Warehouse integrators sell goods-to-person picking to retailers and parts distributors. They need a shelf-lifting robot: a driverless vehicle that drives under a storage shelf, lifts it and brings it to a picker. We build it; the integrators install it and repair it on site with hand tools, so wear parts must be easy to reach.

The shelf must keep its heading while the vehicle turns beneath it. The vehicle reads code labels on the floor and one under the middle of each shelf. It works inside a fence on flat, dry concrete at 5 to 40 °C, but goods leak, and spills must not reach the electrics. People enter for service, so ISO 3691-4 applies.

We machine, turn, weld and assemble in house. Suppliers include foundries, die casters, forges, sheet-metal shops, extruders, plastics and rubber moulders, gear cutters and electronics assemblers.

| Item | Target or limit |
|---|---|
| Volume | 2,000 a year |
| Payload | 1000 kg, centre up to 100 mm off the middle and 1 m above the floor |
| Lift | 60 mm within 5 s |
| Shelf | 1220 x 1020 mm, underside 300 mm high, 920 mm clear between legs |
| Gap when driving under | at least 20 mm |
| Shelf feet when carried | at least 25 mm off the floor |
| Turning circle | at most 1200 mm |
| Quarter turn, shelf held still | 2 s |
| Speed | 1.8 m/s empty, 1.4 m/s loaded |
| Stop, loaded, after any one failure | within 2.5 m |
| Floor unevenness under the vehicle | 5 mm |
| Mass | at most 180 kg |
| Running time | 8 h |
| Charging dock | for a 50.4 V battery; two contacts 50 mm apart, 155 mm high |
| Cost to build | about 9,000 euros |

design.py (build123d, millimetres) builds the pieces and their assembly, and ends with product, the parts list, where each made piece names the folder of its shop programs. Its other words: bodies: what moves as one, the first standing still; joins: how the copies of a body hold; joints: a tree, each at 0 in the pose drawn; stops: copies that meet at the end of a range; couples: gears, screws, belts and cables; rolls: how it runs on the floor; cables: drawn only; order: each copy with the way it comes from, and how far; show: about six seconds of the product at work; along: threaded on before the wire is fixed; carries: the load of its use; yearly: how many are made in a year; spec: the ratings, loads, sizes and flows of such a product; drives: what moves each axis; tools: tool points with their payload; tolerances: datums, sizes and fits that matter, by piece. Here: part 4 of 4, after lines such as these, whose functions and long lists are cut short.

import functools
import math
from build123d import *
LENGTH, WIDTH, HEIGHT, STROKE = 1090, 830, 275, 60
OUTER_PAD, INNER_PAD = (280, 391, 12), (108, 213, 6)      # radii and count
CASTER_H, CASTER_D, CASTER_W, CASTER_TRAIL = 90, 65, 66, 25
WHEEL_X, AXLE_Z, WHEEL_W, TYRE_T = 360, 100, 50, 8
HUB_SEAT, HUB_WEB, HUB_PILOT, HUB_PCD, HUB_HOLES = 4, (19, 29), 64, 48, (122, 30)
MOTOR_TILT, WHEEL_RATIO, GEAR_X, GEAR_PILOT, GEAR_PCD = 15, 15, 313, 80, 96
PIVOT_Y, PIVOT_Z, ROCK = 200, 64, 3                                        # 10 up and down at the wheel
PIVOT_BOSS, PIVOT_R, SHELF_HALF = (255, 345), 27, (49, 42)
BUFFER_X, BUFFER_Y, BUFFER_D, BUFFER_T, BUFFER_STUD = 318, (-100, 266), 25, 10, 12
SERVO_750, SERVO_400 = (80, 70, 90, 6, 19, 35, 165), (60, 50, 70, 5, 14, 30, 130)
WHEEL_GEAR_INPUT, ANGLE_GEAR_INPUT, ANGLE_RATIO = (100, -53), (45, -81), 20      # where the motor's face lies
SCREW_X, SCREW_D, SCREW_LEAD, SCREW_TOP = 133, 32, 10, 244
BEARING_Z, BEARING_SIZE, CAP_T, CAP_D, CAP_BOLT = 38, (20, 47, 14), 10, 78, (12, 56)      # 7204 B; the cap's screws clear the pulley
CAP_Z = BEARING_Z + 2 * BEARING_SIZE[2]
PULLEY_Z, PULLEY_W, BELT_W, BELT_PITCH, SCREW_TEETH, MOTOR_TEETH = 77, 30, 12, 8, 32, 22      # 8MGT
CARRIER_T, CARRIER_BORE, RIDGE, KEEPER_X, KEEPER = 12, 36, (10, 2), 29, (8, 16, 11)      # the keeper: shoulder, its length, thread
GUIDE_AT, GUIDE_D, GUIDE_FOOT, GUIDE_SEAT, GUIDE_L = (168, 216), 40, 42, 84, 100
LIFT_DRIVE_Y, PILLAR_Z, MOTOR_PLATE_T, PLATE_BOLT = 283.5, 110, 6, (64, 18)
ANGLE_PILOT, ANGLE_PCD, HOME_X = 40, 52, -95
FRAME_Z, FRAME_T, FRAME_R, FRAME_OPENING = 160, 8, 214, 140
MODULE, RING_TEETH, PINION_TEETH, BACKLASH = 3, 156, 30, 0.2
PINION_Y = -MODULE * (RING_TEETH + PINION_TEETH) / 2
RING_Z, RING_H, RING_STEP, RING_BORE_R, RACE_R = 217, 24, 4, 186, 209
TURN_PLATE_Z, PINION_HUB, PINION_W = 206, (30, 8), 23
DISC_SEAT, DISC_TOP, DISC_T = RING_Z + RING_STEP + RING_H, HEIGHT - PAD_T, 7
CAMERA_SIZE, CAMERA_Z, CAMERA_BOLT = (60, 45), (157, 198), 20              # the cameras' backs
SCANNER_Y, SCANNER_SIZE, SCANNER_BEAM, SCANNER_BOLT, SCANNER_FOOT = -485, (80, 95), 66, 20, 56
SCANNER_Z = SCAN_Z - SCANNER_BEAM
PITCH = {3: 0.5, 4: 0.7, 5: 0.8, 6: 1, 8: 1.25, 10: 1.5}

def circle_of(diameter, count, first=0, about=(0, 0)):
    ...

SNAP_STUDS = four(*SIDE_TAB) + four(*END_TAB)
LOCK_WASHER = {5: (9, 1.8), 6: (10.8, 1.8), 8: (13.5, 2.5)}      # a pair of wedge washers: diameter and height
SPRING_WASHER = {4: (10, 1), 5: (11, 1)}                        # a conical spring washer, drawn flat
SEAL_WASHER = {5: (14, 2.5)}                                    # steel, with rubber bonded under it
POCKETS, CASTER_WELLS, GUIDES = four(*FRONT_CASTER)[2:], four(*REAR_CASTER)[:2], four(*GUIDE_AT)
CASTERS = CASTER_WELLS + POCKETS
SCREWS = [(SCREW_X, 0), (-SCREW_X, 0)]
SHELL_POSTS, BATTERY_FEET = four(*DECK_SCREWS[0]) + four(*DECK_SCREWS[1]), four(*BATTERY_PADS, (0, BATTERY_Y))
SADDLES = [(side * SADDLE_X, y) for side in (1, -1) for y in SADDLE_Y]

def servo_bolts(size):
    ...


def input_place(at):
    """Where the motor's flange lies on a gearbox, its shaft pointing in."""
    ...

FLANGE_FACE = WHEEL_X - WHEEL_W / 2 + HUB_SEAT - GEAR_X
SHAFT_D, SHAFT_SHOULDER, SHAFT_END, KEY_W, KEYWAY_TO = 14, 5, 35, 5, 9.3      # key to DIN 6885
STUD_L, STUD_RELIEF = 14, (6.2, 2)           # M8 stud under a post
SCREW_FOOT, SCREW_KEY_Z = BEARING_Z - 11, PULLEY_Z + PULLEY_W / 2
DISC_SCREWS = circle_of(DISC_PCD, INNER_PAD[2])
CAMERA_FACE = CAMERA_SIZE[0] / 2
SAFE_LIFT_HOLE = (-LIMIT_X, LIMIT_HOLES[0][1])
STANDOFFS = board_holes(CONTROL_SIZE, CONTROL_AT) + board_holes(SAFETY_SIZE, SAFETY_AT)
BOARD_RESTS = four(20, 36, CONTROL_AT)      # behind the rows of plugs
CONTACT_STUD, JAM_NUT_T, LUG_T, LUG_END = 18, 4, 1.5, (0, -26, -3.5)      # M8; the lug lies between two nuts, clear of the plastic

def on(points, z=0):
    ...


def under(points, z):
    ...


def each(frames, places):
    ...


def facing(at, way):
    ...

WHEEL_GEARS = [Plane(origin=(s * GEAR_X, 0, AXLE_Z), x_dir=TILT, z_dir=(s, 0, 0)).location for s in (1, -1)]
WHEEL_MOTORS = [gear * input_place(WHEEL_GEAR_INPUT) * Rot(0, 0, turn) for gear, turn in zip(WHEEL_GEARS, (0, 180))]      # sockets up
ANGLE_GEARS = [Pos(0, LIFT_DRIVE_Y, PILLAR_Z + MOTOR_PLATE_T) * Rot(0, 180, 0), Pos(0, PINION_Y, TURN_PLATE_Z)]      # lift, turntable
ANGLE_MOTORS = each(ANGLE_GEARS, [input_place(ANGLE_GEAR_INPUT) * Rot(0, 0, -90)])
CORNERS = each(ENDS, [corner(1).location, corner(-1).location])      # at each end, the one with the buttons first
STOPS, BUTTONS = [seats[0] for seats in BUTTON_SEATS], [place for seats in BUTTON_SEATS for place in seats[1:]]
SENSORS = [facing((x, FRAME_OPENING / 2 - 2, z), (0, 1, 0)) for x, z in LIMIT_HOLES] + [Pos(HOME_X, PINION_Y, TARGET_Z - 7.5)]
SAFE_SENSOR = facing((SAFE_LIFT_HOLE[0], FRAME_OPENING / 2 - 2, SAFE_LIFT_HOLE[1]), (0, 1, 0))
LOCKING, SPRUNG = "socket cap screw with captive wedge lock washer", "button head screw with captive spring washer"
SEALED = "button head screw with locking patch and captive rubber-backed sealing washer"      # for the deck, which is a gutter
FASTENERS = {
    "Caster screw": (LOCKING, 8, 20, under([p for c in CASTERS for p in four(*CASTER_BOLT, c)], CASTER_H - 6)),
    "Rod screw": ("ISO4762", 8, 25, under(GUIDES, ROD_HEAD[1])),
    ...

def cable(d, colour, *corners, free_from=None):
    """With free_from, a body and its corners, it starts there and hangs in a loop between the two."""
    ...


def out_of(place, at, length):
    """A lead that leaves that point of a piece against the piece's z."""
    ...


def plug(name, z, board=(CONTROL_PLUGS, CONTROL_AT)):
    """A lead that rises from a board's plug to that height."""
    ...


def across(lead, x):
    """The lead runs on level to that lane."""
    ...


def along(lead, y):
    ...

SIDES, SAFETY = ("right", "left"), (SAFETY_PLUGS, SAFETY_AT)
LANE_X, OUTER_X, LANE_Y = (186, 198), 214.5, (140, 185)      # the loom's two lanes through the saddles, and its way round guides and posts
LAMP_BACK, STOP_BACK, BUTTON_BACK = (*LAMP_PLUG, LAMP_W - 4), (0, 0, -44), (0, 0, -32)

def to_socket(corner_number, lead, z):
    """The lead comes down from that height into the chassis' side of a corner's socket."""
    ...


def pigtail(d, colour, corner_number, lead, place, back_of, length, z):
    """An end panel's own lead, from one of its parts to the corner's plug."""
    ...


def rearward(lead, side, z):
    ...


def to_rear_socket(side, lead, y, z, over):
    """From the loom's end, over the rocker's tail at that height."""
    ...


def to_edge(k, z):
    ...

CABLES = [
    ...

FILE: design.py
    # stop circuit
    cable(6, "yellow", *along(plug("scanner", 186, SAFETY), SCANNER_Y + 18), (69, SCANNER_Y + 18, SCANNER_Z + 18), (49, SCANNER_Y + 18, SCANNER_Z + 18)),
    cable(4, "yellow", *out_of(SAFE_SENSOR, (0, 0, -50), 28), (SAFE_LIFT_HOLE[0], -10, 127), (SAFE_LIFT_HOLE[0], -130, 127), (-42, -215, 130), (-42, -320, 150), (20, -320, 150),
          *plug("lift sensor", 150, SAFETY)[::-1]),
    cable(4, "yellow", *across(plug("contactor", 139, SAFETY), 200), (312, -325, 139), (312, -325, 108), (312, -297, 108)),
    cable(5, "yellow", *across(plug("front stop", 151, SAFETY), 205), (245, -335, 151), (330, -238, 149), *to_socket(0, 1, 149)),
    cable(5, "yellow", *rearward(plug("rear stop", 155.5, SAFETY), -1, 138), *to_rear_socket(-1, 1, 317, 138, 155)),
    *[pigtail(5, "yellow", 2 * k, 1, STOPS[k], STOP_BACK, 22, 160) for k in (0, 1)],
    cable(3.5, "yellow", *plug("front edge", 131, SAFETY), *to_edge(0, 131)),
    cable(3.5, "yellow", *rearward(plug("rear edge", 149.5, SAFETY), -1, 133.5), (-OUTER_X, 410, 133.5), *to_edge(1, 133.5)),
    cable(3, "yellow", *across(plug("reset button", 164, SAFETY), 240), (330, -252, 164), *to_socket(0, 2, 164)),
    pigtail(3, "yellow", 0, 2, BUTTONS[0], BUTTON_BACK, 45, 140),
    # start button and main switch; the pigtails of these and of the brake release's button
    cable(3, "grey", *rearward(plug("start button", 133.5), -1, 120.5), *to_rear_socket(-1, 2, 308, 120.5, 147)),
    cable(3, "grey", (-150, 416, 146), (-OUTER_X + 10, 416, 146), *to_rear_socket(-1, 4, 322, 146, 146)),
    *[pigtail(3, "grey", 2, lead, BUTTONS[n], BUTTON_BACK, 40, z) for lead, n, z in ((2, 2, 160), (3, 1, 170), (4, 3, 164))],
]


# ---------------------------------------------------------------- product
def named(piece, *numbers):
    return [f"{piece}-{n}" for n in numbers]


def all_of(piece, count):
    return named(piece, *range(1, count + 1))


def share(name, k=0, of=1):
    """The names of the k-th of so many equal shares of a kind of screw."""
    count = len(FASTENERS[name][3]) // of
    return named(name, *range(k * count + 1, (k + 1) * count + 1))


def axis_of(place):
    return [round(v, 6) for v in Plane(place).z_dir]


def put(names, way=(0, 0, 1), travel=60, **words):
    return {"put": [names] if isinstance(names, str) else names, "from": list(way), "travel": travel, **words}


def screwed(name, k=0, of=1):
    """Steps that drive those screws home, all that point one way in one step."""
    ways = {}
    for copy in share(name, k, of):
        ways.setdefault(tuple(axis_of(FASTENERS[name][3][int(copy.rpartition("-")[2]) - 1])), []).append(copy)
    return [put(names, way, FASTENERS[name][2] + 4) for way, names in ways.items()]


def group(name, first, *steps):
    return {"group": name, "steps": [{"put": [first] if isinstance(first, str) else first}, *steps]}


def back(way):
    return [-v for v in way]


def female(d, places, depth, pitch=None):
    """Tapped holes that go in from those places, against their z."""
    return [{"male": False, "d": d, "pitch": pitch or PITCH[d], "from": list(p.position), "to": list((p * Pos(0, 0, -depth)).position)} for p in places]


def male(d, pitch, z0, z1):
    return [{"male": True, "d": d, "pitch": pitch, "from": [0, 0, z0], "to": [0, 0, z1]}]


def made(folder, material, finish, threads=None):
    return {"folder": folder, "material": material, "finish": finish, **({"threads": threads} if threads else {})}


def bought(name, finish, grams, material=None, threads=None):
    return {"bought": name, "finish": finish, "grams": grams, **({"material": material} if material else {}), **({"threads": threads} if threads else {})}


def bought_screw(standard, d, length):
    name, washers = f"{standard} {'' if standard == 'TAPPING' else 'M'}{d}x{length}", {LOCKING: LOCK_WASHER, SPRUNG: SPRING_WASHER, SEALED: SEAL_WASHER}
    if standard not in washers:
        return {"bought": name}
    return {"bought": name, "finish": "zinc steel", "material": "steel", "threads": male(d, PITCH[d], 0, washers[standard][d][1] - length)}


DOWNWARD = (0, 0, -1)

LIFT_RATIO, TURN_RATIO = ANGLE_RATIO * SCREW_TEETH / MOTOR_TEETH, ANGLE_RATIO * RING_TEETH / PINION_TEETH
MOTOR_SPEED, TORQUE_750, TORQUE_400 = 3000 * 6, 2.39, 1.27      # degrees a second; rated N m, three times that at the peak
CASTER = "twin-wheel swivel castor 65 x 2 x 26 for driverless trucks, hard polyurethane, 500 kg at 8 km/h"
WHEEL_GEARBOX = "right-angle hypoid gearbox 15:1, 110 Nm, flange output on taper roller bearings, lip seal"
WHEEL_SERVO = "brushless servo motor 48 V 750 W 3000 rpm, 80 flange, 24 V spring brake, 17-bit encoder and sine-cosine safety encoder (PL d)"
ANGLE_GEARBOX = "right-angle planetary gearbox 20:1, 44 Nm, 60 frame, keyed shaft 14 on taper roller bearings for 3 kN radial"
SERVO = "brushless servo motor 48 V 400 W 3000 rpm, 60 flange, 24 V spring brake, absolute encoder"
BALL_SCREW = "ball screw 32 x 10 with flanged nut to DIN 69051 and wipers, end machined"
BEARING = "angular contact ball bearing 7204 B 2RS, 20 x 47 x 14"
SLEWING_RING = "four-point ball slewing ring 372 x 474 x 28, sealed, 156 hardened outside teeth of module 3"
STOP_SWITCH = "emergency stop switch 22 mm, latching, two normally closed contacts 24 V 3 A"
SILVER, BLACK, LIT = "#c9cbd0 paint", "#17171a plastic", "#6fe0ff plastic"


def neck_threads(size, at):
    return female(size[3], each([input_place(at)], under(servo_bolts(size), 0)), 14)


# The rods are sawn from shafting that is sold ground and hardened to 60 HRC.
# The other machine screws are bought with a locking patch, which their standards' names leave out
PIECES = {
    "Chassis": made("chassis", "aluminium A356", "#b4b6ba paint"),
    "Bumper rail": made("bumper_rail", "aluminium 6063-T6", "#9c9da1 paint"),
    "Right rocker": made("right_rocker", "ductile iron", "#3a3c40 paint"),
    "Left rocker": made("left_rocker", "ductile iron", "#3a3c40 paint"),
    "Pivot pin": made("pivot_pin", "hardened shaft steel", "steel"),
    "Nut carrier": made("nut_carrier", "steel C45", "zinc steel"),
    "Shell post": made("shell_post", "aluminium 6061-T6", "aluminium", male(8, 1.25, -STUD_RELIEF[1], -STUD_L)),
    "Wheel hub": made("wheel_hub", "aluminium A356", "aluminium"),
    "Tyre": made("tyre", "TPU", "#d9b92e plastic"),
    "Bearing cap": made("bearing_cap", "structural steel S355", "zinc steel"),
    "Motor plate": made("motor_plate", "mild steel S235", "zinc steel"),
    "Shaft washer": made("shaft_washer", "free-cutting steel 11SMnPb30", "zinc steel"),
    "Stop washer": made("stop_washer", "free-cutting steel 11SMnPb30", "zinc steel"),
    "Lift rod": made("lift_rod", "hardened shaft steel", "steel"),
    "Lift frame": made("lift_frame", "aluminium A356", "aluminium"),
    "Pinion": made("pinion", "case-hardening steel 16MnCr5", "steel"),
    "Guard floor": made("guard_floor", "aluminium 5052-H32", "aluminium"),
    "Gear hood": made("gear_hood", "ABS", BLACK),
    "Disc": made("disc", "aluminium A356", "#55565b paint"),
    "Collar": made("collar", "ABS", BLACK),
    "Camera window": made("camera_window", "PC", "#dfeaf5 plastic"),
    "Outer pad": made("outer_pad", "rubber NBR", "#4b4c50 plastic"),
    "Inner pad": made("inner_pad", "rubber NBR", "#4b4c50 plastic"),
    "Camera stand": made("camera_stand", "aluminium 6063-T6", "black anodised aluminium"),
    "Scanner bracket": made("scanner_bracket", "steel DC01", "zinc steel"),
    "Scanner shroud": made("scanner_shroud", "aluminium 5052-H32", "black paint"),
    "Electronics tray": made("electronics_tray", "aluminium 5052-H32", "aluminium"),
    "Battery tray": made("battery_tray", "mild steel S235", "zinc steel"),
    "Charging bracket": made("charging_bracket", "mild steel S235", "zinc steel"),
    "Drain pipe": made("drain_pipe", "aluminium 6063-T6", "aluminium"),
    "Battery strap": made("battery_strap", "steel DC01", "zinc steel"),
    "Controller board": made("controller_board", "FR4", "green"),
    "Lamp board": made("lamp_board", "FR4", "white"),
    "Charging block": made("charging_block", "PA6-GF30 V0", BLACK),
    "Charging contact": made("charging_contact", "copper", "silver", male(8, 1.25, -2, -CONTACT_STUD)),
    "Top shell": made("top_shell", "ABS", SILVER),
    "Side panel": made("side_panel", "ABS", SILVER),
    "Front panel": made("front_panel", "ABS", BLACK),
    "Rear panel": made("rear_panel", "ABS", BLACK),
    "Right lens": made("right_lens", "PC", LIT),
    "Left lens": made("left_lens", "PC", LIT),

    "Earth strap": bought("antistatic strap of conductive rubber", "black rubber", 10, "rubber"),
    "Caster plate": bought(CASTER, "zinc steel", 470, "steel"),
    "Caster fork": bought(CASTER, "zinc steel", 480, "steel"),
    "Caster wheels": bought(CASTER, "#b03a26 plastic", 620),
    "Safety edge": bought("pressure-sensitive safety edge 13 x 13, EPDM, four-wire, 24 V, with lead and M8 plug", "#58595c plastic", 130, "rubber EPDM"),
    "Buffer": bought("rubber buffer 25 x 10 with M6 stud", "black rubber", 12, "rubber", male(6, 1, 0, -BUFFER_STUD)),
    "Thrust washer": bought("hardened support washer DIN 988 S 30 x 42 x 2.5", "steel", 13, "steel"),
    "Keeper screw": bought("shoulder screw ISO 7379 8 x 16, M6", "blackened steel", 13, "steel", male(6, 1, 0, -KEEPER[2])),
    "Wheel gearbox": bought(WHEEL_GEARBOX, "#8d949c paint", 3300, "aluminium", female(8, on(circle_of(GEAR_PCD, 12, MOTOR_TILT)), 14) + neck_threads(SERVO_750, WHEEL_GEAR_INPUT)),
    "Wheel gearbox flange": bought(WHEEL_GEARBOX, "steel", 1500, "steel", female(6, on(circle_of(HUB_PCD, 8), FLANGE_FACE), 16)),
    "Wheel gearbox input": bought(WHEEL_GEARBOX, "steel", 350, "steel"),
    "Wheel motor": bought(WHEEL_SERVO, "black paint", 2700, "aluminium"),
    "Wheel motor rotor": bought(WHEEL_SERVO, "steel", 800, "steel"),
    "Bearing outer ring": bought(BEARING, "steel", 70, "steel"),
    "Bearing inner ring": bought(BEARING, "steel", 40, "steel"),
    "Ball screw": bought(BALL_SCREW, "steel", 950, "steel", male(20, 1, BEARING_Z, SCREW_FOOT)),
    "Ball nut": bought(BALL_SCREW, "steel", 830, "steel"),
    "Pulley key": bought("parallel key DIN 6885 A 6 x 6 x 20", "steel", 5, "steel"),
    "Screw pulley": bought("timing pulley 32-8MGT, flanged, bore 20 with keyway", "blackened steel", 1050, "steel"),
    "Motor pulley": bought("timing pulley 22-8MGT, flanged, bore 14 with keyway", "blackened steel", 470, "steel"),
    "Belt": bought("timing belt 8MGT-1120-12, polyurethane with carbon cord", "black rubber", 65, "rubber"),
    "Locknut": bought("self-locking bearing nut GUK M20 x 1", "zinc steel", 26, "steel", female(20, [Location()], 9.6, 1)),
    "Angle gearbox": bought(ANGLE_GEARBOX, "#8d949c paint", 1450, "aluminium", female(5, on(circle_of(ANGLE_PCD, 4, 45)), 12) + neck_threads(SERVO_400, ANGLE_GEAR_INPUT)),
    "Angle gearbox shaft": bought(ANGLE_GEARBOX, "steel", 300, "steel", female(5, [Pos(0, 0, SHAFT_END)], 16)),
    "Angle gearbox input": bought(ANGLE_GEARBOX, "steel", 90, "steel"),
    "Servo motor": bought(SERVO, "black paint", 1400, "aluminium"),
    "Servo rotor": bought(SERVO, "steel", 350, "steel"),
    "Plate washer": {"bought": "ISO7089 M8"},
    "Guide bush": bought("flanged plain bush 40 x 44 x 26, steel backed, PTFE lined", "tin", 61, "steel"),
    "Pivot bush": bought("flanged plain bush 30 x 34 x 26, steel backed, PTFE lined", "tin", 45, "steel"),
    "Slewing ring inner": bought(SLEWING_RING, "steel", 5200, "steel"),
    "Slewing ring gear": bought(SLEWING_RING, "blackened steel", 5800, "steel", female(8, on(DISC_SCREWS, RING_STEP + RING_H), RING_H)),
    "Dowel": {"bought": "ISO2338 6x16"},
    "Camera": bought("code reading camera 24 V 4 W with LED ring and dust window, RS-485", "black paint", 220, "aluminium",
                     female(4, [facing((s * CAMERA_BOLT, CAMERA_FACE, 16), (0, 1, 0)) for s in (1, -1)], 11)),
    "Proximity sensor": bought("inductive proximity sensor M12 x 1, 24 V, PNP, 8 mm range on steel and 3 on aluminium", "chrome", 25, "brass", male(12, 1, -1, -47)),
    "Safety sensor": bought("inductive safety sensor M12 x 1, 24 V, PL d, two OSSD outputs, 3 mm range on aluminium", "#e2b714 plastic", 30, "brass", male(12, 1, -1, -47)),
    "Sensor nut": {"bought": "ISO4035 M12x1"},
    "Laser scanner": bought("safety laser scanner 24 V 6 W, type 3, PL d, 3 m protective field, 8 field sets on three antivalent input pairs, two OSSD outputs, RS-485", "#222226 plastic", 700, None, female(4, under([(s * SCANNER_BOLT, 0) for s in (1, -1)], 0), 9)),
    "Wheel drive": bought("dual-axis servo drive 48 V, 2 x 20 A, 60 A peak, CANopen, two-channel safe torque off, quick-stop input, brake outputs with release terminals, precharge", "#2b4f86 paint", 950, "aluminium"),
    "Servo drive": bought("servo drive 48 V 11 A, 33 A peak, CANopen, two-channel safe torque off, quick-stop input, brake output, precharge", "#2b4f86 paint", 380, "aluminium"),
    "Converter": bought("DC-DC converter 48 V to 24 V 150 W, fused", "aluminium", 400, "aluminium"),
    "Power block": bought("two-pole distribution block 80 V 150 A, fused 60 A slow, 15 A and 15 A", "grey plastic", 210),
    "Contactor": bought("DC contactor 48 V 100 A, 200 A for 1 min, 24 V coil 2 W, mirror contact", "black plastic", 300),
    "Fuse holder": bought("covered two-way fuse holder with 80 V fuses of 80 A slow and 5 A", "#b5402c plastic", 90),
    "Safety controller": bought("safety controller for vehicles 24 V 6 W, PL e, two sine-cosine encoder inputs with safe speed, direction, acceleration and monitored stop (SS1-r), "
                                "20 test-pulsed inputs, 12 safe outputs, edge-triggered reset", "#e2b714 plastic", 380),
    "Brake release": bought("hold-to-run brake release module 24 V 1.5 A with its own NiMH cells of 0.7 Ah, charger, decoupling diodes and signal contact", "#d96a1e plastic", 330),
    **{name: bought("sealed keyed latching connector IP67, 16-way 24 V 3 A, with screw-mount socket", "grey plastic", grams) for name, grams in (("Panel socket", 25), ("Panel plug", 10))},
    "Radio": bought("Wi-Fi serial client 24 V 3 W with two antennas", "black plastic", 160),
    "Sounder": bought("sounder 24 V 1 W", "black plastic", 45),
    "Standoff": {"bought": "STANDOFF M3x8"},
    "Board rest": {"bought": "FOOT 12x6"},
    "Battery": bought("lithium-ion battery 50.4 V 30 Ah, 80 A, 150 A for 10 s, in a steel case, with 100 A fuse, protection board, thermistors and main switch input", "#2f6f8f paint", 16000, "steel"),
    "Foam pad": bought("self-adhesive EPDM foam pad 40 x 50 x 6", "black rubber", 3, "foam"),
    "Cable saddle": bought("locking cable saddle 25 x 46, screw mount", "white plastic", 5, "PA6"),
    "Cable lug": bought("crimp cable lug 10 mm2 M8", "tin", 5, "copper"),
    "Jam nut": {"bought": "ISO4035 M8", "material": "brass", "finish": "brass"},
    "Contact nut": {"bought": "ISO4032 M8", "material": "brass", "finish": "brass"},
    "Snap stud": bought("shoulder screw for plastics 4.2 x 13, shoulder 5.5 x 3.6", "zinc steel", 3, "steel", male(4.2, -1.4, 0, -13)),
    "Stop switch": bought(STOP_SWITCH, "black plastic", 35, None, male(22, 1.5, 0, -20)),
    "Stop button": bought(STOP_SWITCH, "#d0182e plastic", 10),
    "Stop nut": bought("panel nut M22 x 1.5", "black plastic", 3, None, female(22, [Pos(0, 0, 7)], 7, 1.5)),
    "Push button": bought("push button 16 mm, 24 V 2 A", "#dfeaf5 plastic", 15, None, male(16, 1, 0, -20)),
    "Button nut": bought("panel nut M16 x 1", "chrome", 3, "brass", female(16, [Pos(0, 0, 4)], 4, 1)),
    **{name: bought_screw(*sizes) for name, (*sizes, _) in FASTENERS.items()},
}
for name in ("Panel screw", "Rail screw"):
    PIECES[name]["finish"] = "zinc steel"

BODIES = {"chassis": ["Chassis-1"]}
JOINTS, COUPLES, DRIVES, END_STOPS = [], [], [], []


def joint(name, kind, parent, pieces, at, axis, **words):
    """A body with the joint that carries it; both take the name."""
    BODIES[name] = pieces
    JOINTS.append({"name": name, "type": kind, "on": parent, "moves": name, "at": list(at), "axis": list(axis), **words})

for k, side in enumerate(SIDES):
    n, outward = k + 1, 1 - 2 * k
    rocker = f"{side.title()} rocker-1"
    joint(f"{side} rocker", "hinge", "chassis",
          [rocker, *named("Pivot bush", 2 * n - 1, 2 * n), f"Wheel gearbox-{n}", f"Wheel motor-{n}", f"Caster plate-{n}",
           *share("Caster screw", k, 4), *share("Gearbox screw", k, 2), *share("Wheel motor screw", k, 2)],
          (outward * sum(PIVOT_BOSS) / 2, PIVOT_Y, PIVOT_Z), (1, 0, 0), range=[-ROCK, ROCK], holds_by="load")
    joint(f"{side} wheel", "hinge", f"{side} rocker", [f"Wheel gearbox flange-{n}", f"Wheel hub-{n}", f"Tyre-{n}", *share("Wheel screw", k, 2)],
          (outward * WHEEL_X, 0, AXLE_Z), (1, 0, 0))
    joint(f"{side} rotor", "hinge", f"{side} rocker", [f"Wheel motor rotor-{n}", f"Wheel gearbox input-{n}"], WHEEL_MOTORS[k].position, axis_of(WHEEL_MOTORS[k]))
    COUPLES.append({"follows": f"{side} rotor", "drive": f"{side} wheel", "ratio": outward * WHEEL_RATIO, "between": [f"Wheel gearbox input-{n}", f"Wheel gearbox flange-{n}"], "unit": True})
    DRIVES.append({"joint": f"{side} wheel", "by": [f"Wheel motor-{n}", f"Wheel motor rotor-{n}"], "rated": round(0.94 * TORQUE_750 * WHEEL_RATIO),
                   "peak": round(3 * 0.94 * TORQUE_750 * WHEEL_RATIO), "speed": MOTOR_SPEED / WHEEL_RATIO, "brake": True})
    END_STOPS += [{"joint": f"{side} rocker", "at": at, "between": [rocker, f"Buffer-{m}"]} for at, m in ((ROCK, 2 * n - 1), (-ROCK, 2 * n))]

for n, (x, y) in enumerate(CASTERS, 1):
    joint(f"caster swivel {n}", "hinge", f"{SIDES[n - 1]} rocker" if y > 0 else "chassis", [f"Caster fork-{n}"], (x, y, CASTER_H - 12), (0, 0, 1))
    joint(f"caster wheel {n}", "hinge", f"caster swivel {n}", [f"Caster wheels-{n}"], (x, y + CASTER_TRAIL, CASTER_D / 2), (1, 0, 0))

joint("lift", "slide", "chassis",
      ["Lift frame-1", *all_of("Guide bush", 8), *all_of("Ball nut", 2), *all_of("Nut carrier", 2), *all_of("Keeper screw", 4), "Slewing ring inner-1", "Motor plate-2", "Angle gearbox-2", "Servo motor-2",
       "Proximity sensor-3", *named("Sensor nut", 5, 6), *share("Nut screw"), *named("Plate washer", 5, 6, 7, 8), *share("Ring screw"), *share("Plate bolt", 1, 2),
       *share("Angle gearbox screw", 1, 2), *share("Servo screw", 1, 2), "Guard floor-1", "Gear hood-1", *share("Guard screw")], (0, 0, FRAME_Z), (0, 0, 1), range=[0, STROKE])
for n, at in enumerate(SCREWS, 1):
    joint(f"lift screw {n}", "hinge", "chassis", [f"Ball screw-{n}", f"Pulley key-{n}", f"Screw pulley-{n}", f"Locknut-{n}", *named("Bearing inner ring", 2 * n - 1, 2 * n)], (*at, CAP_Z), (0, 0, 1))
    COUPLES.append({"follows": f"lift screw {n}", "drive": "lift", "ratio": -360 / SCREW_LEAD, "between": [f"Ball screw-{n}", f"Ball nut-{n}"], "unit": True})
joint("lift pulley", "hinge", "chassis", ["Angle gearbox shaft-1", "Motor pulley-1", "Shaft washer-1", "Shaft screw-1"], (0, LIFT_DRIVE_Y, PILLAR_Z), (0, 0, 1))
joint("lift rotor", "hinge", "chassis", ["Servo rotor-1", "Angle gearbox input-1"], ANGLE_MOTORS[0].position, axis_of(ANGLE_MOTORS[0]))
joint("turntable", "hinge", "lift", ["Slewing ring gear-1", "Disc-1", "Collar-1", "Camera window-1", *all_of("Outer pad", OUTER_PAD[2]), *all_of("Inner pad", INNER_PAD[2]),
                                     *share("Disc screw"), *share("Collar screw"), "Home target screw-1"], (0, 0, DISC_SEAT), (0, 0, 1))
joint("pinion", "hinge", "lift", ["Angle gearbox shaft-2", "Pinion-1", "Shaft washer-2", "Shaft screw-2"], (0, PINION_Y, TURN_PLATE_Z), (0, 0, 1))
joint("turntable rotor", "hinge", "lift", ["Servo rotor-2", "Angle gearbox input-2"], ANGLE_MOTORS[1].position, axis_of(ANGLE_MOTORS[1]))
for n, end in enumerate(("front", "rear"), 1):
    joint(f"{end} stop", "slide", "chassis", [f"Stop button-{n}"], STOPS[n - 1].position, axis_of(STOPS[n - 1]), range=[-4, 0], holds_by=[f"Stop button-{n}", f"Stop switch-{n}"])
COUPLES += [*[{"follows": "lift pulley", "drive": f"lift screw {n}", "between": ["Motor pulley-1", f"Screw pulley-{n}"], "belt": f"Belt-{n}"} for n in (1, 2)],
            {"follows": "lift rotor", "drive": "lift pulley", "ratio": ANGLE_RATIO, "between": ["Angle gearbox input-1", "Angle gearbox shaft-1"], "unit": True},
            {"follows": "pinion", "drive": "turntable", "ratio": -RING_TEETH / PINION_TEETH, "between": ["Pinion-1", "Slewing ring gear-1"]},
            {"follows": "turntable rotor", "drive": "pinion", "ratio": ANGLE_RATIO, "between": ["Angle gearbox input-2", "Angle gearbox shaft-2"], "unit": True}]
LIFT_FORCE = 0.8 * TORQUE_400 * LIFT_RATIO * 2000 * math.pi / SCREW_LEAD
# 1000 kg asks 10.3 kN of the lift, and 13.7 kN with the guides' friction at 100 off centre. The drives keep the peaks to the gearboxes' 44 N m.
DRIVES += [{"joint": "lift", "by": ["Servo motor-1", "Servo rotor-1"], "rated": round(LIFT_FORCE, -3), "peak": round(1.7 * LIFT_FORCE, -3),
            "speed": round(MOTOR_SPEED / LIFT_RATIO * SCREW_LEAD / 360, 1), "brake": True},
           {"joint": "turntable", "by": ["Servo motor-2", "Servo rotor-2"], "rated": round(0.87 * TORQUE_400 * TURN_RATIO), "peak": round(1.7 * 0.87 * TORQUE_400 * TURN_RATIO),
            "speed": round(MOTOR_SPEED / TURN_RATIO), "brake": True}]
END_STOPS += [{"joint": "lift", "at": 0, "between": ["Guide bush-1", "Chassis-1"]}, {"joint": "lift", "at": STROKE, "between": ["Guide bush-5", "Stop washer-1"]}]

LENSES = ["Right lens-1", "Left lens-1", "Right lens-2", "Left lens-2"]
END_PANELS = ["Front panel-1", "Rear panel-1"]
JOINS = [*[[f"Tyre-{n}", f"Wheel hub-{n}", "overmould"] for n in (1, 2)],
         *[[rest, "Electronics tray-1", "glue"] for rest in all_of("Board rest", len(BOARD_RESTS))],
         *[[f"Pivot bush-{n}", f"{SIDES[n > 2].title()} rocker-1", "press"] for n in range(1, 5)],
         *[[pad_name, "Battery strap-1", "glue"] for pad_name in all_of("Foam pad", 2)],
         *[[bush, "Lift frame-1", "press"] for bush in all_of("Guide bush", 8)],
         *[[rod_name, "Chassis-1", "press"] for rod_name in all_of("Lift rod", 4)],
         *[[pipe, "Chassis-1", "glue"] for pipe in all_of("Drain pipe", 4)],
         *[[panel, stud, "snap"] for panel, studs in (("Side panel-1", (1, 4)), ("Side panel-2", (2, 3)), ("Front panel-1", (7, 8)), ("Rear panel-1", (5, 6)))
           for stud in named("Snap stud", *studs)],
         *[[f"Safety edge-{n}", f"Bumper rail-{n}", "glue"] for n in (1, 2)],
         *[[pad_name, "Disc-1", "glue"] for pad_name in all_of("Outer pad", OUTER_PAD[2]) + all_of("Inner pad", INNER_PAD[2])],
         *[[lens, END_PANELS[k // 2], "glue"] for k, lens in enumerate(LENSES)],
         ["Camera window-1", "Collar-1", "glue"],
         *[[f"Pulley key-{n}", f"Ball screw-{n}", "press"] for n in (1, 2)],
         *[[standoff, "Electronics tray-1", "press"] for standoff in all_of("Standoff", len(STANDOFFS))]]


def caster(n):
    return put([f"Caster plate-{n}", f"Caster fork-{n}", f"Caster wheels-{n}"], DOWNWARD, 70)


def drive_unit(k):
    """The motor goes on after the pivot screws, as it covers one of them. A worn wheel comes off behind the side panel: 7 outward, then down through its well."""
    n, out, motor = k + 1, axis_of(WHEEL_GEARS[k]), back(axis_of(WHEEL_MOTORS[k]))
    sides = ((2 * n - 1, back(out)), (2 * n, out))
    return [group(f"drive unit {n}", f"{SIDES[k].title()} rocker-1", *[put(f"Pivot bush-{m}", way, 30) for m, way in sides],
                  put(f"Pivot pin-{n}", out, 130), *[put(f"Thrust washer-{m}", way, 30) for m, way in sides], caster(n), *screwed("Caster screw", k, 4),
                  put([f"Wheel gearbox-{n}", f"Wheel gearbox flange-{n}", f"Wheel gearbox input-{n}"], back(out), 50), *screwed("Gearbox screw", k, 2)),
            put(f"@drive unit {n}", travel=130), *screwed("Pivot screw", k, 2),
            put([f"Wheel motor-{n}", f"Wheel motor rotor-{n}"], motor, 45), *screwed("Wheel motor screw", k, 2),
            group(f"wheel {n}", f"Wheel hub-{n}", {"put": [f"Tyre-{n}"], "in_place": "poured"}),      # injection moulded onto the hub
            {"put": [f"@wheel {n}"], "path": [[7 * out[0], 0, 0], [0, 0, 200]]}, *screwed("Wheel screw", k, 2)]


def screw_cartridge(k):
    """Built and locked on the bench, where all of it is in view."""
    n = k + 1
    return [group(f"screw {n}", [f"Ball screw-{n}", f"Ball nut-{n}"], put(f"Nut carrier-{n}", travel=70), *screwed("Nut screw", k, 2),
                  put(f"Pulley key-{n}", (1, 0, 0), 10), put(f"Screw pulley-{n}", DOWNWARD, 80), put(f"Bearing cap-{n}", DOWNWARD, 50),
                  *[put([f"Bearing outer ring-{m}", f"Bearing inner ring-{m}"], DOWNWARD, 45) for m in (2 * n, 2 * n - 1)], put(f"Locknut-{n}", DOWNWARD, 15)),
            put(f"@screw {n}", travel=80), *screwed("Cap screw", k, 2)]


def angle_drive(k, *more):
    n = k + 1
    return group(f"angle drive {n}", [f"Angle gearbox-{n}", f"Angle gearbox shaft-{n}", f"Angle gearbox input-{n}"], put(f"Motor plate-{n}", axis_of(ANGLE_GEARS[k]), 40),
                 *screwed("Angle gearbox screw", k, 2), *more)


def wheel_steps(k, wheel):
    out = axis_of(ANGLE_GEARS[k])
    return [put(wheel, out, 35), put(f"Shaft washer-{k + 1}", out, 10), *screwed("Shaft screw", k, 2)]


def servo_steps(k):
    return [put([f"Servo motor-{k + 1}", f"Servo rotor-{k + 1}"], back(axis_of(ANGLE_MOTORS[k])), 35), *screwed("Servo screw", k, 2)]


def sensor_steps(n):
    way, sensor = axis_of([*SENSORS, SAFE_SENSOR][n - 1]), [*all_of("Proximity sensor", 3), "Safety sensor-1"][n - 1]
    return [group(f"sensor {n}", sensor, put(f"Sensor nut-{2 * n - 1}", way, 45)), put(f"@sensor {n}", way, 25), put(f"Sensor nut-{2 * n}", back(way), 15)]


def end_steps(k):
    steps = []
    for c in (2 * k, 2 * k + 1):
        inward = back(axis_of(CORNERS[c]))
        steps += [put(LENSES[c], inward, 70), put(f"Lamp board-{c + 1}", inward, 20), *screwed("Lamp screw", c, 4)]
    out = axis_of(STOPS[k])
    steps += [put([f"Stop switch-{k + 1}", f"Stop button-{k + 1}"], out, 55), put(f"Stop nut-{k + 1}", back(out), 50)]
    for n in (1,) if k == 0 else (2, 3, 4):
        out = axis_of(BUTTONS[n - 1])
        steps += [put(f"Push button-{n}", out, 45), put(f"Button nut-{n}", back(out), 40)]
    return group(f"end {k + 1}", END_PANELS[k], *steps)


ORDER = [
    {"put": ["Chassis-1"]},
    caster(3), caster(4), *screwed("Caster screw", 1, 2), put("Earth strap-1", DOWNWARD, 10), *screwed("Earth screw"),
    put(all_of("Lift rod", 4), travel=70), *screwed("Rod screw"), put(all_of("Dowel", 2), travel=20),

    *screw_cartridge(0), *screw_cartridge(1), angle_drive(0, *wheel_steps(0, "Motor pulley-1")), put("@angle drive 1", travel=45),
    # The belts are laid with both nuts at one height, and the motor's pulley is lowered into their slack
    *[{"put": [belt], "in_place": "wound"} for belt in all_of("Belt", 2)],
    *screwed("Jack screw"), put(all_of("Plate washer", 4), travel=10), *screwed("Plate bolt", 0, 2), *servo_steps(0),
    put(all_of("Buffer", 4), travel=15), *drive_unit(0), *drive_unit(1),
    put(all_of("Cable saddle", len(SADDLES)), travel=10), *screwed("Saddle screw"),
    group("cameras", "Camera stand-1", *sensor_steps(1), *sensor_steps(2), *sensor_steps(4), put(all_of("Camera", 2), (0, -1, 0), 20), *screwed("Camera screw")),
    put("@cameras", travel=50), *screwed("Stand screw"),
    put(["Wheel drive-1", *all_of("Servo drive", 2), "Converter-1", "Power block-1", "Contactor-1", "Fuse holder-1", "Brake release-1", "Radio-1", "Sounder-1"], travel=80),
    *[put([f"Panel socket-{n}", f"Panel plug-{n}"], travel=30) for n in range(1, 5)], *screwed("Unit screw"),
    group("electronics", "Electronics tray-1", put(all_of("Standoff", len(STANDOFFS)), DOWNWARD, 12), put(all_of("Board rest", len(BOARD_RESTS)), travel=20),
          put(["Controller board-1", "Safety controller-1"], travel=20), *screwed("Board screw")),
    put("@electronics", travel=140), *screwed("Tray screw"),

    angle_drive(1),
    group("lift", "Lift frame-1", put(all_of("Guide bush", 4), DOWNWARD, 30), put(named("Guide bush", 5, 6, 7, 8), travel=30), put("@angle drive 2", (0, -1, 0), 80),
          put(named("Plate washer", 5, 6, 7, 8), travel=10), *screwed("Plate bolt", 1, 2), *servo_steps(1), *sensor_steps(3)),
    put("@lift", travel=190), put(all_of("Stop washer", 4), travel=10), *screwed("Stop screw"),
    put(all_of("Keeper screw", 4), travel=32), put("Guard floor-1", travel=50), *wheel_steps(1, "Pinion-1"),
    put(["Slewing ring inner-1", "Slewing ring gear-1"], travel=40), *screwed("Ring screw"), put("Gear hood-1", travel=45), *screwed("Guard screw"),

    group("scanner", "Scanner bracket-1", put("Scanner shroud-1", travel=10), put("Laser scanner-1", travel=70), *screwed("Scanner screw")),
    put("@scanner", travel=80), *screwed("Bracket screw"),
    put("Battery tray-1", travel=200), *screwed("Battery tray screw"),
    group("strap", "Battery strap-1", put(all_of("Foam pad", 2), DOWNWARD, 125)), put("@strap", travel=140), *screwed("Strap screw"),
    put(all_of("Shell post", len(SHELL_POSTS)), travel=20), put(all_of("Drain pipe", 4), travel=20),
    *[step for k in (0, 1) for step in (put(f"Bumper rail-{k + 1}", (0, 2 * k - 1, 0), 30), *screwed("Rail screw", k, 2), put(f"Safety edge-{k + 1}", (0, 2 * k - 1, 0), 30))],

    # A panel comes off by two screws and a pull that frees its snaps. The end panels are plugged in, and unplugged, with the side panels off.
    group("shell", "Top shell-1", put(all_of("Snap stud", len(SNAP_STUDS)), DOWNWARD, 18)), put("@shell", travel=80),
    *screwed("Deck screw"), put("Battery-1", (0, 1, 0), 230),
    group("charging", "Charging block-1", put(all_of("Charging contact", 2), (0, 1, 0), 22), *[put(all_of(piece, 2), (0, -1, 0), 35) for piece in ("Jam nut", "Cable lug", "Contact nut")]),
    put("Charging bracket-1", (0, 1, 0), 60), *screwed("Charging bracket screw"), put("@charging", (0, 1, 0), 60), *screwed("Charge screw"),
    end_steps(0), put("@end 1", (0, -1, 0), 340), end_steps(1), put("@end 2", (0, 1, 0), 340),
    put("Side panel-1", (1, 0, 0), 50), put("Side panel-2", (-1, 0, 0), 50), *screwed("Panel screw"),
    # The collar's flange is bedded in sealant, inside its screws
    group("turntable", "Disc-1", put("Collar-1", DOWNWARD, 35), *screwed("Collar screw"), put("Camera window-1", travel=30), *screwed("Home target screw"),
          put(all_of("Outer pad", OUTER_PAD[2]) + all_of("Inner pad", INNER_PAD[2]), travel=10)),
    put("@turntable", travel=35), *screwed("Disc screw"),
]

# The four guides must line up over 550, so the places of their bores are held, and measured, in both castings
TOLERANCES = {piece: {"features": [{"at": [x, y, z], "size": "H7", "position": 0.06} for x, y in GUIDES]}
              for piece, z in (("Chassis", (GUIDE_FOOT + GUIDE_SEAT) / 2), ("Lift frame", FRAME_Z))}

product = {
    "name": "Goods-to-person shelf lifting robot, 1000 kg",
    "yearly": 2000,
    "pieces": PIECES,
    "bodies": BODIES,
    "joins": JOINS,
    "joints": JOINTS,
    "stops": END_STOPS,
    "couples": COUPLES,
    "drives": DRIVES,
    "rolls": {"along": [0, -1, 0], "wheels": [["right wheel", "Tyre-1"], ["left wheel", "Tyre-2"], *[[f"caster wheel {n}", f"Caster wheels-{n}"] for n in range(1, 5)]]},
    "tools": [{"on": "Disc-1", "at": [0, 0, HEIGHT], "payload_kg": 1000}],
    "carries": [{"on": all_of("Outer pad", OUTER_PAD[2]) + all_of("Inner pad", INNER_PAD[2]), "newtons": 9810}],
    "cables": CABLES,
    "tolerances": TOLERANCES,
    "order": ORDER,
    "show": [{"move": {"roll": 500}, "seconds": 1.5}, {"light": True, "seconds": 0.3}, {"move": {"lift": STROKE}, "seconds": 1.5}, {"move": {"turntable": 180}, "seconds": 1.5},
             {"move": {"roll": 0}, "seconds": 1.5}, {"move": {"lift": 0}, "seconds": 1}],
    "spec": {"size": [WIDTH, LENGTH, HEIGHT], "grams": 162000, "volts": 50.4, "run_hours": 8,
             "loads": [{"on": "Disc-1", "newtons": 9810, "way": [0, 0, -1], "at": [0, 100, DISC_TOP]}]},
}
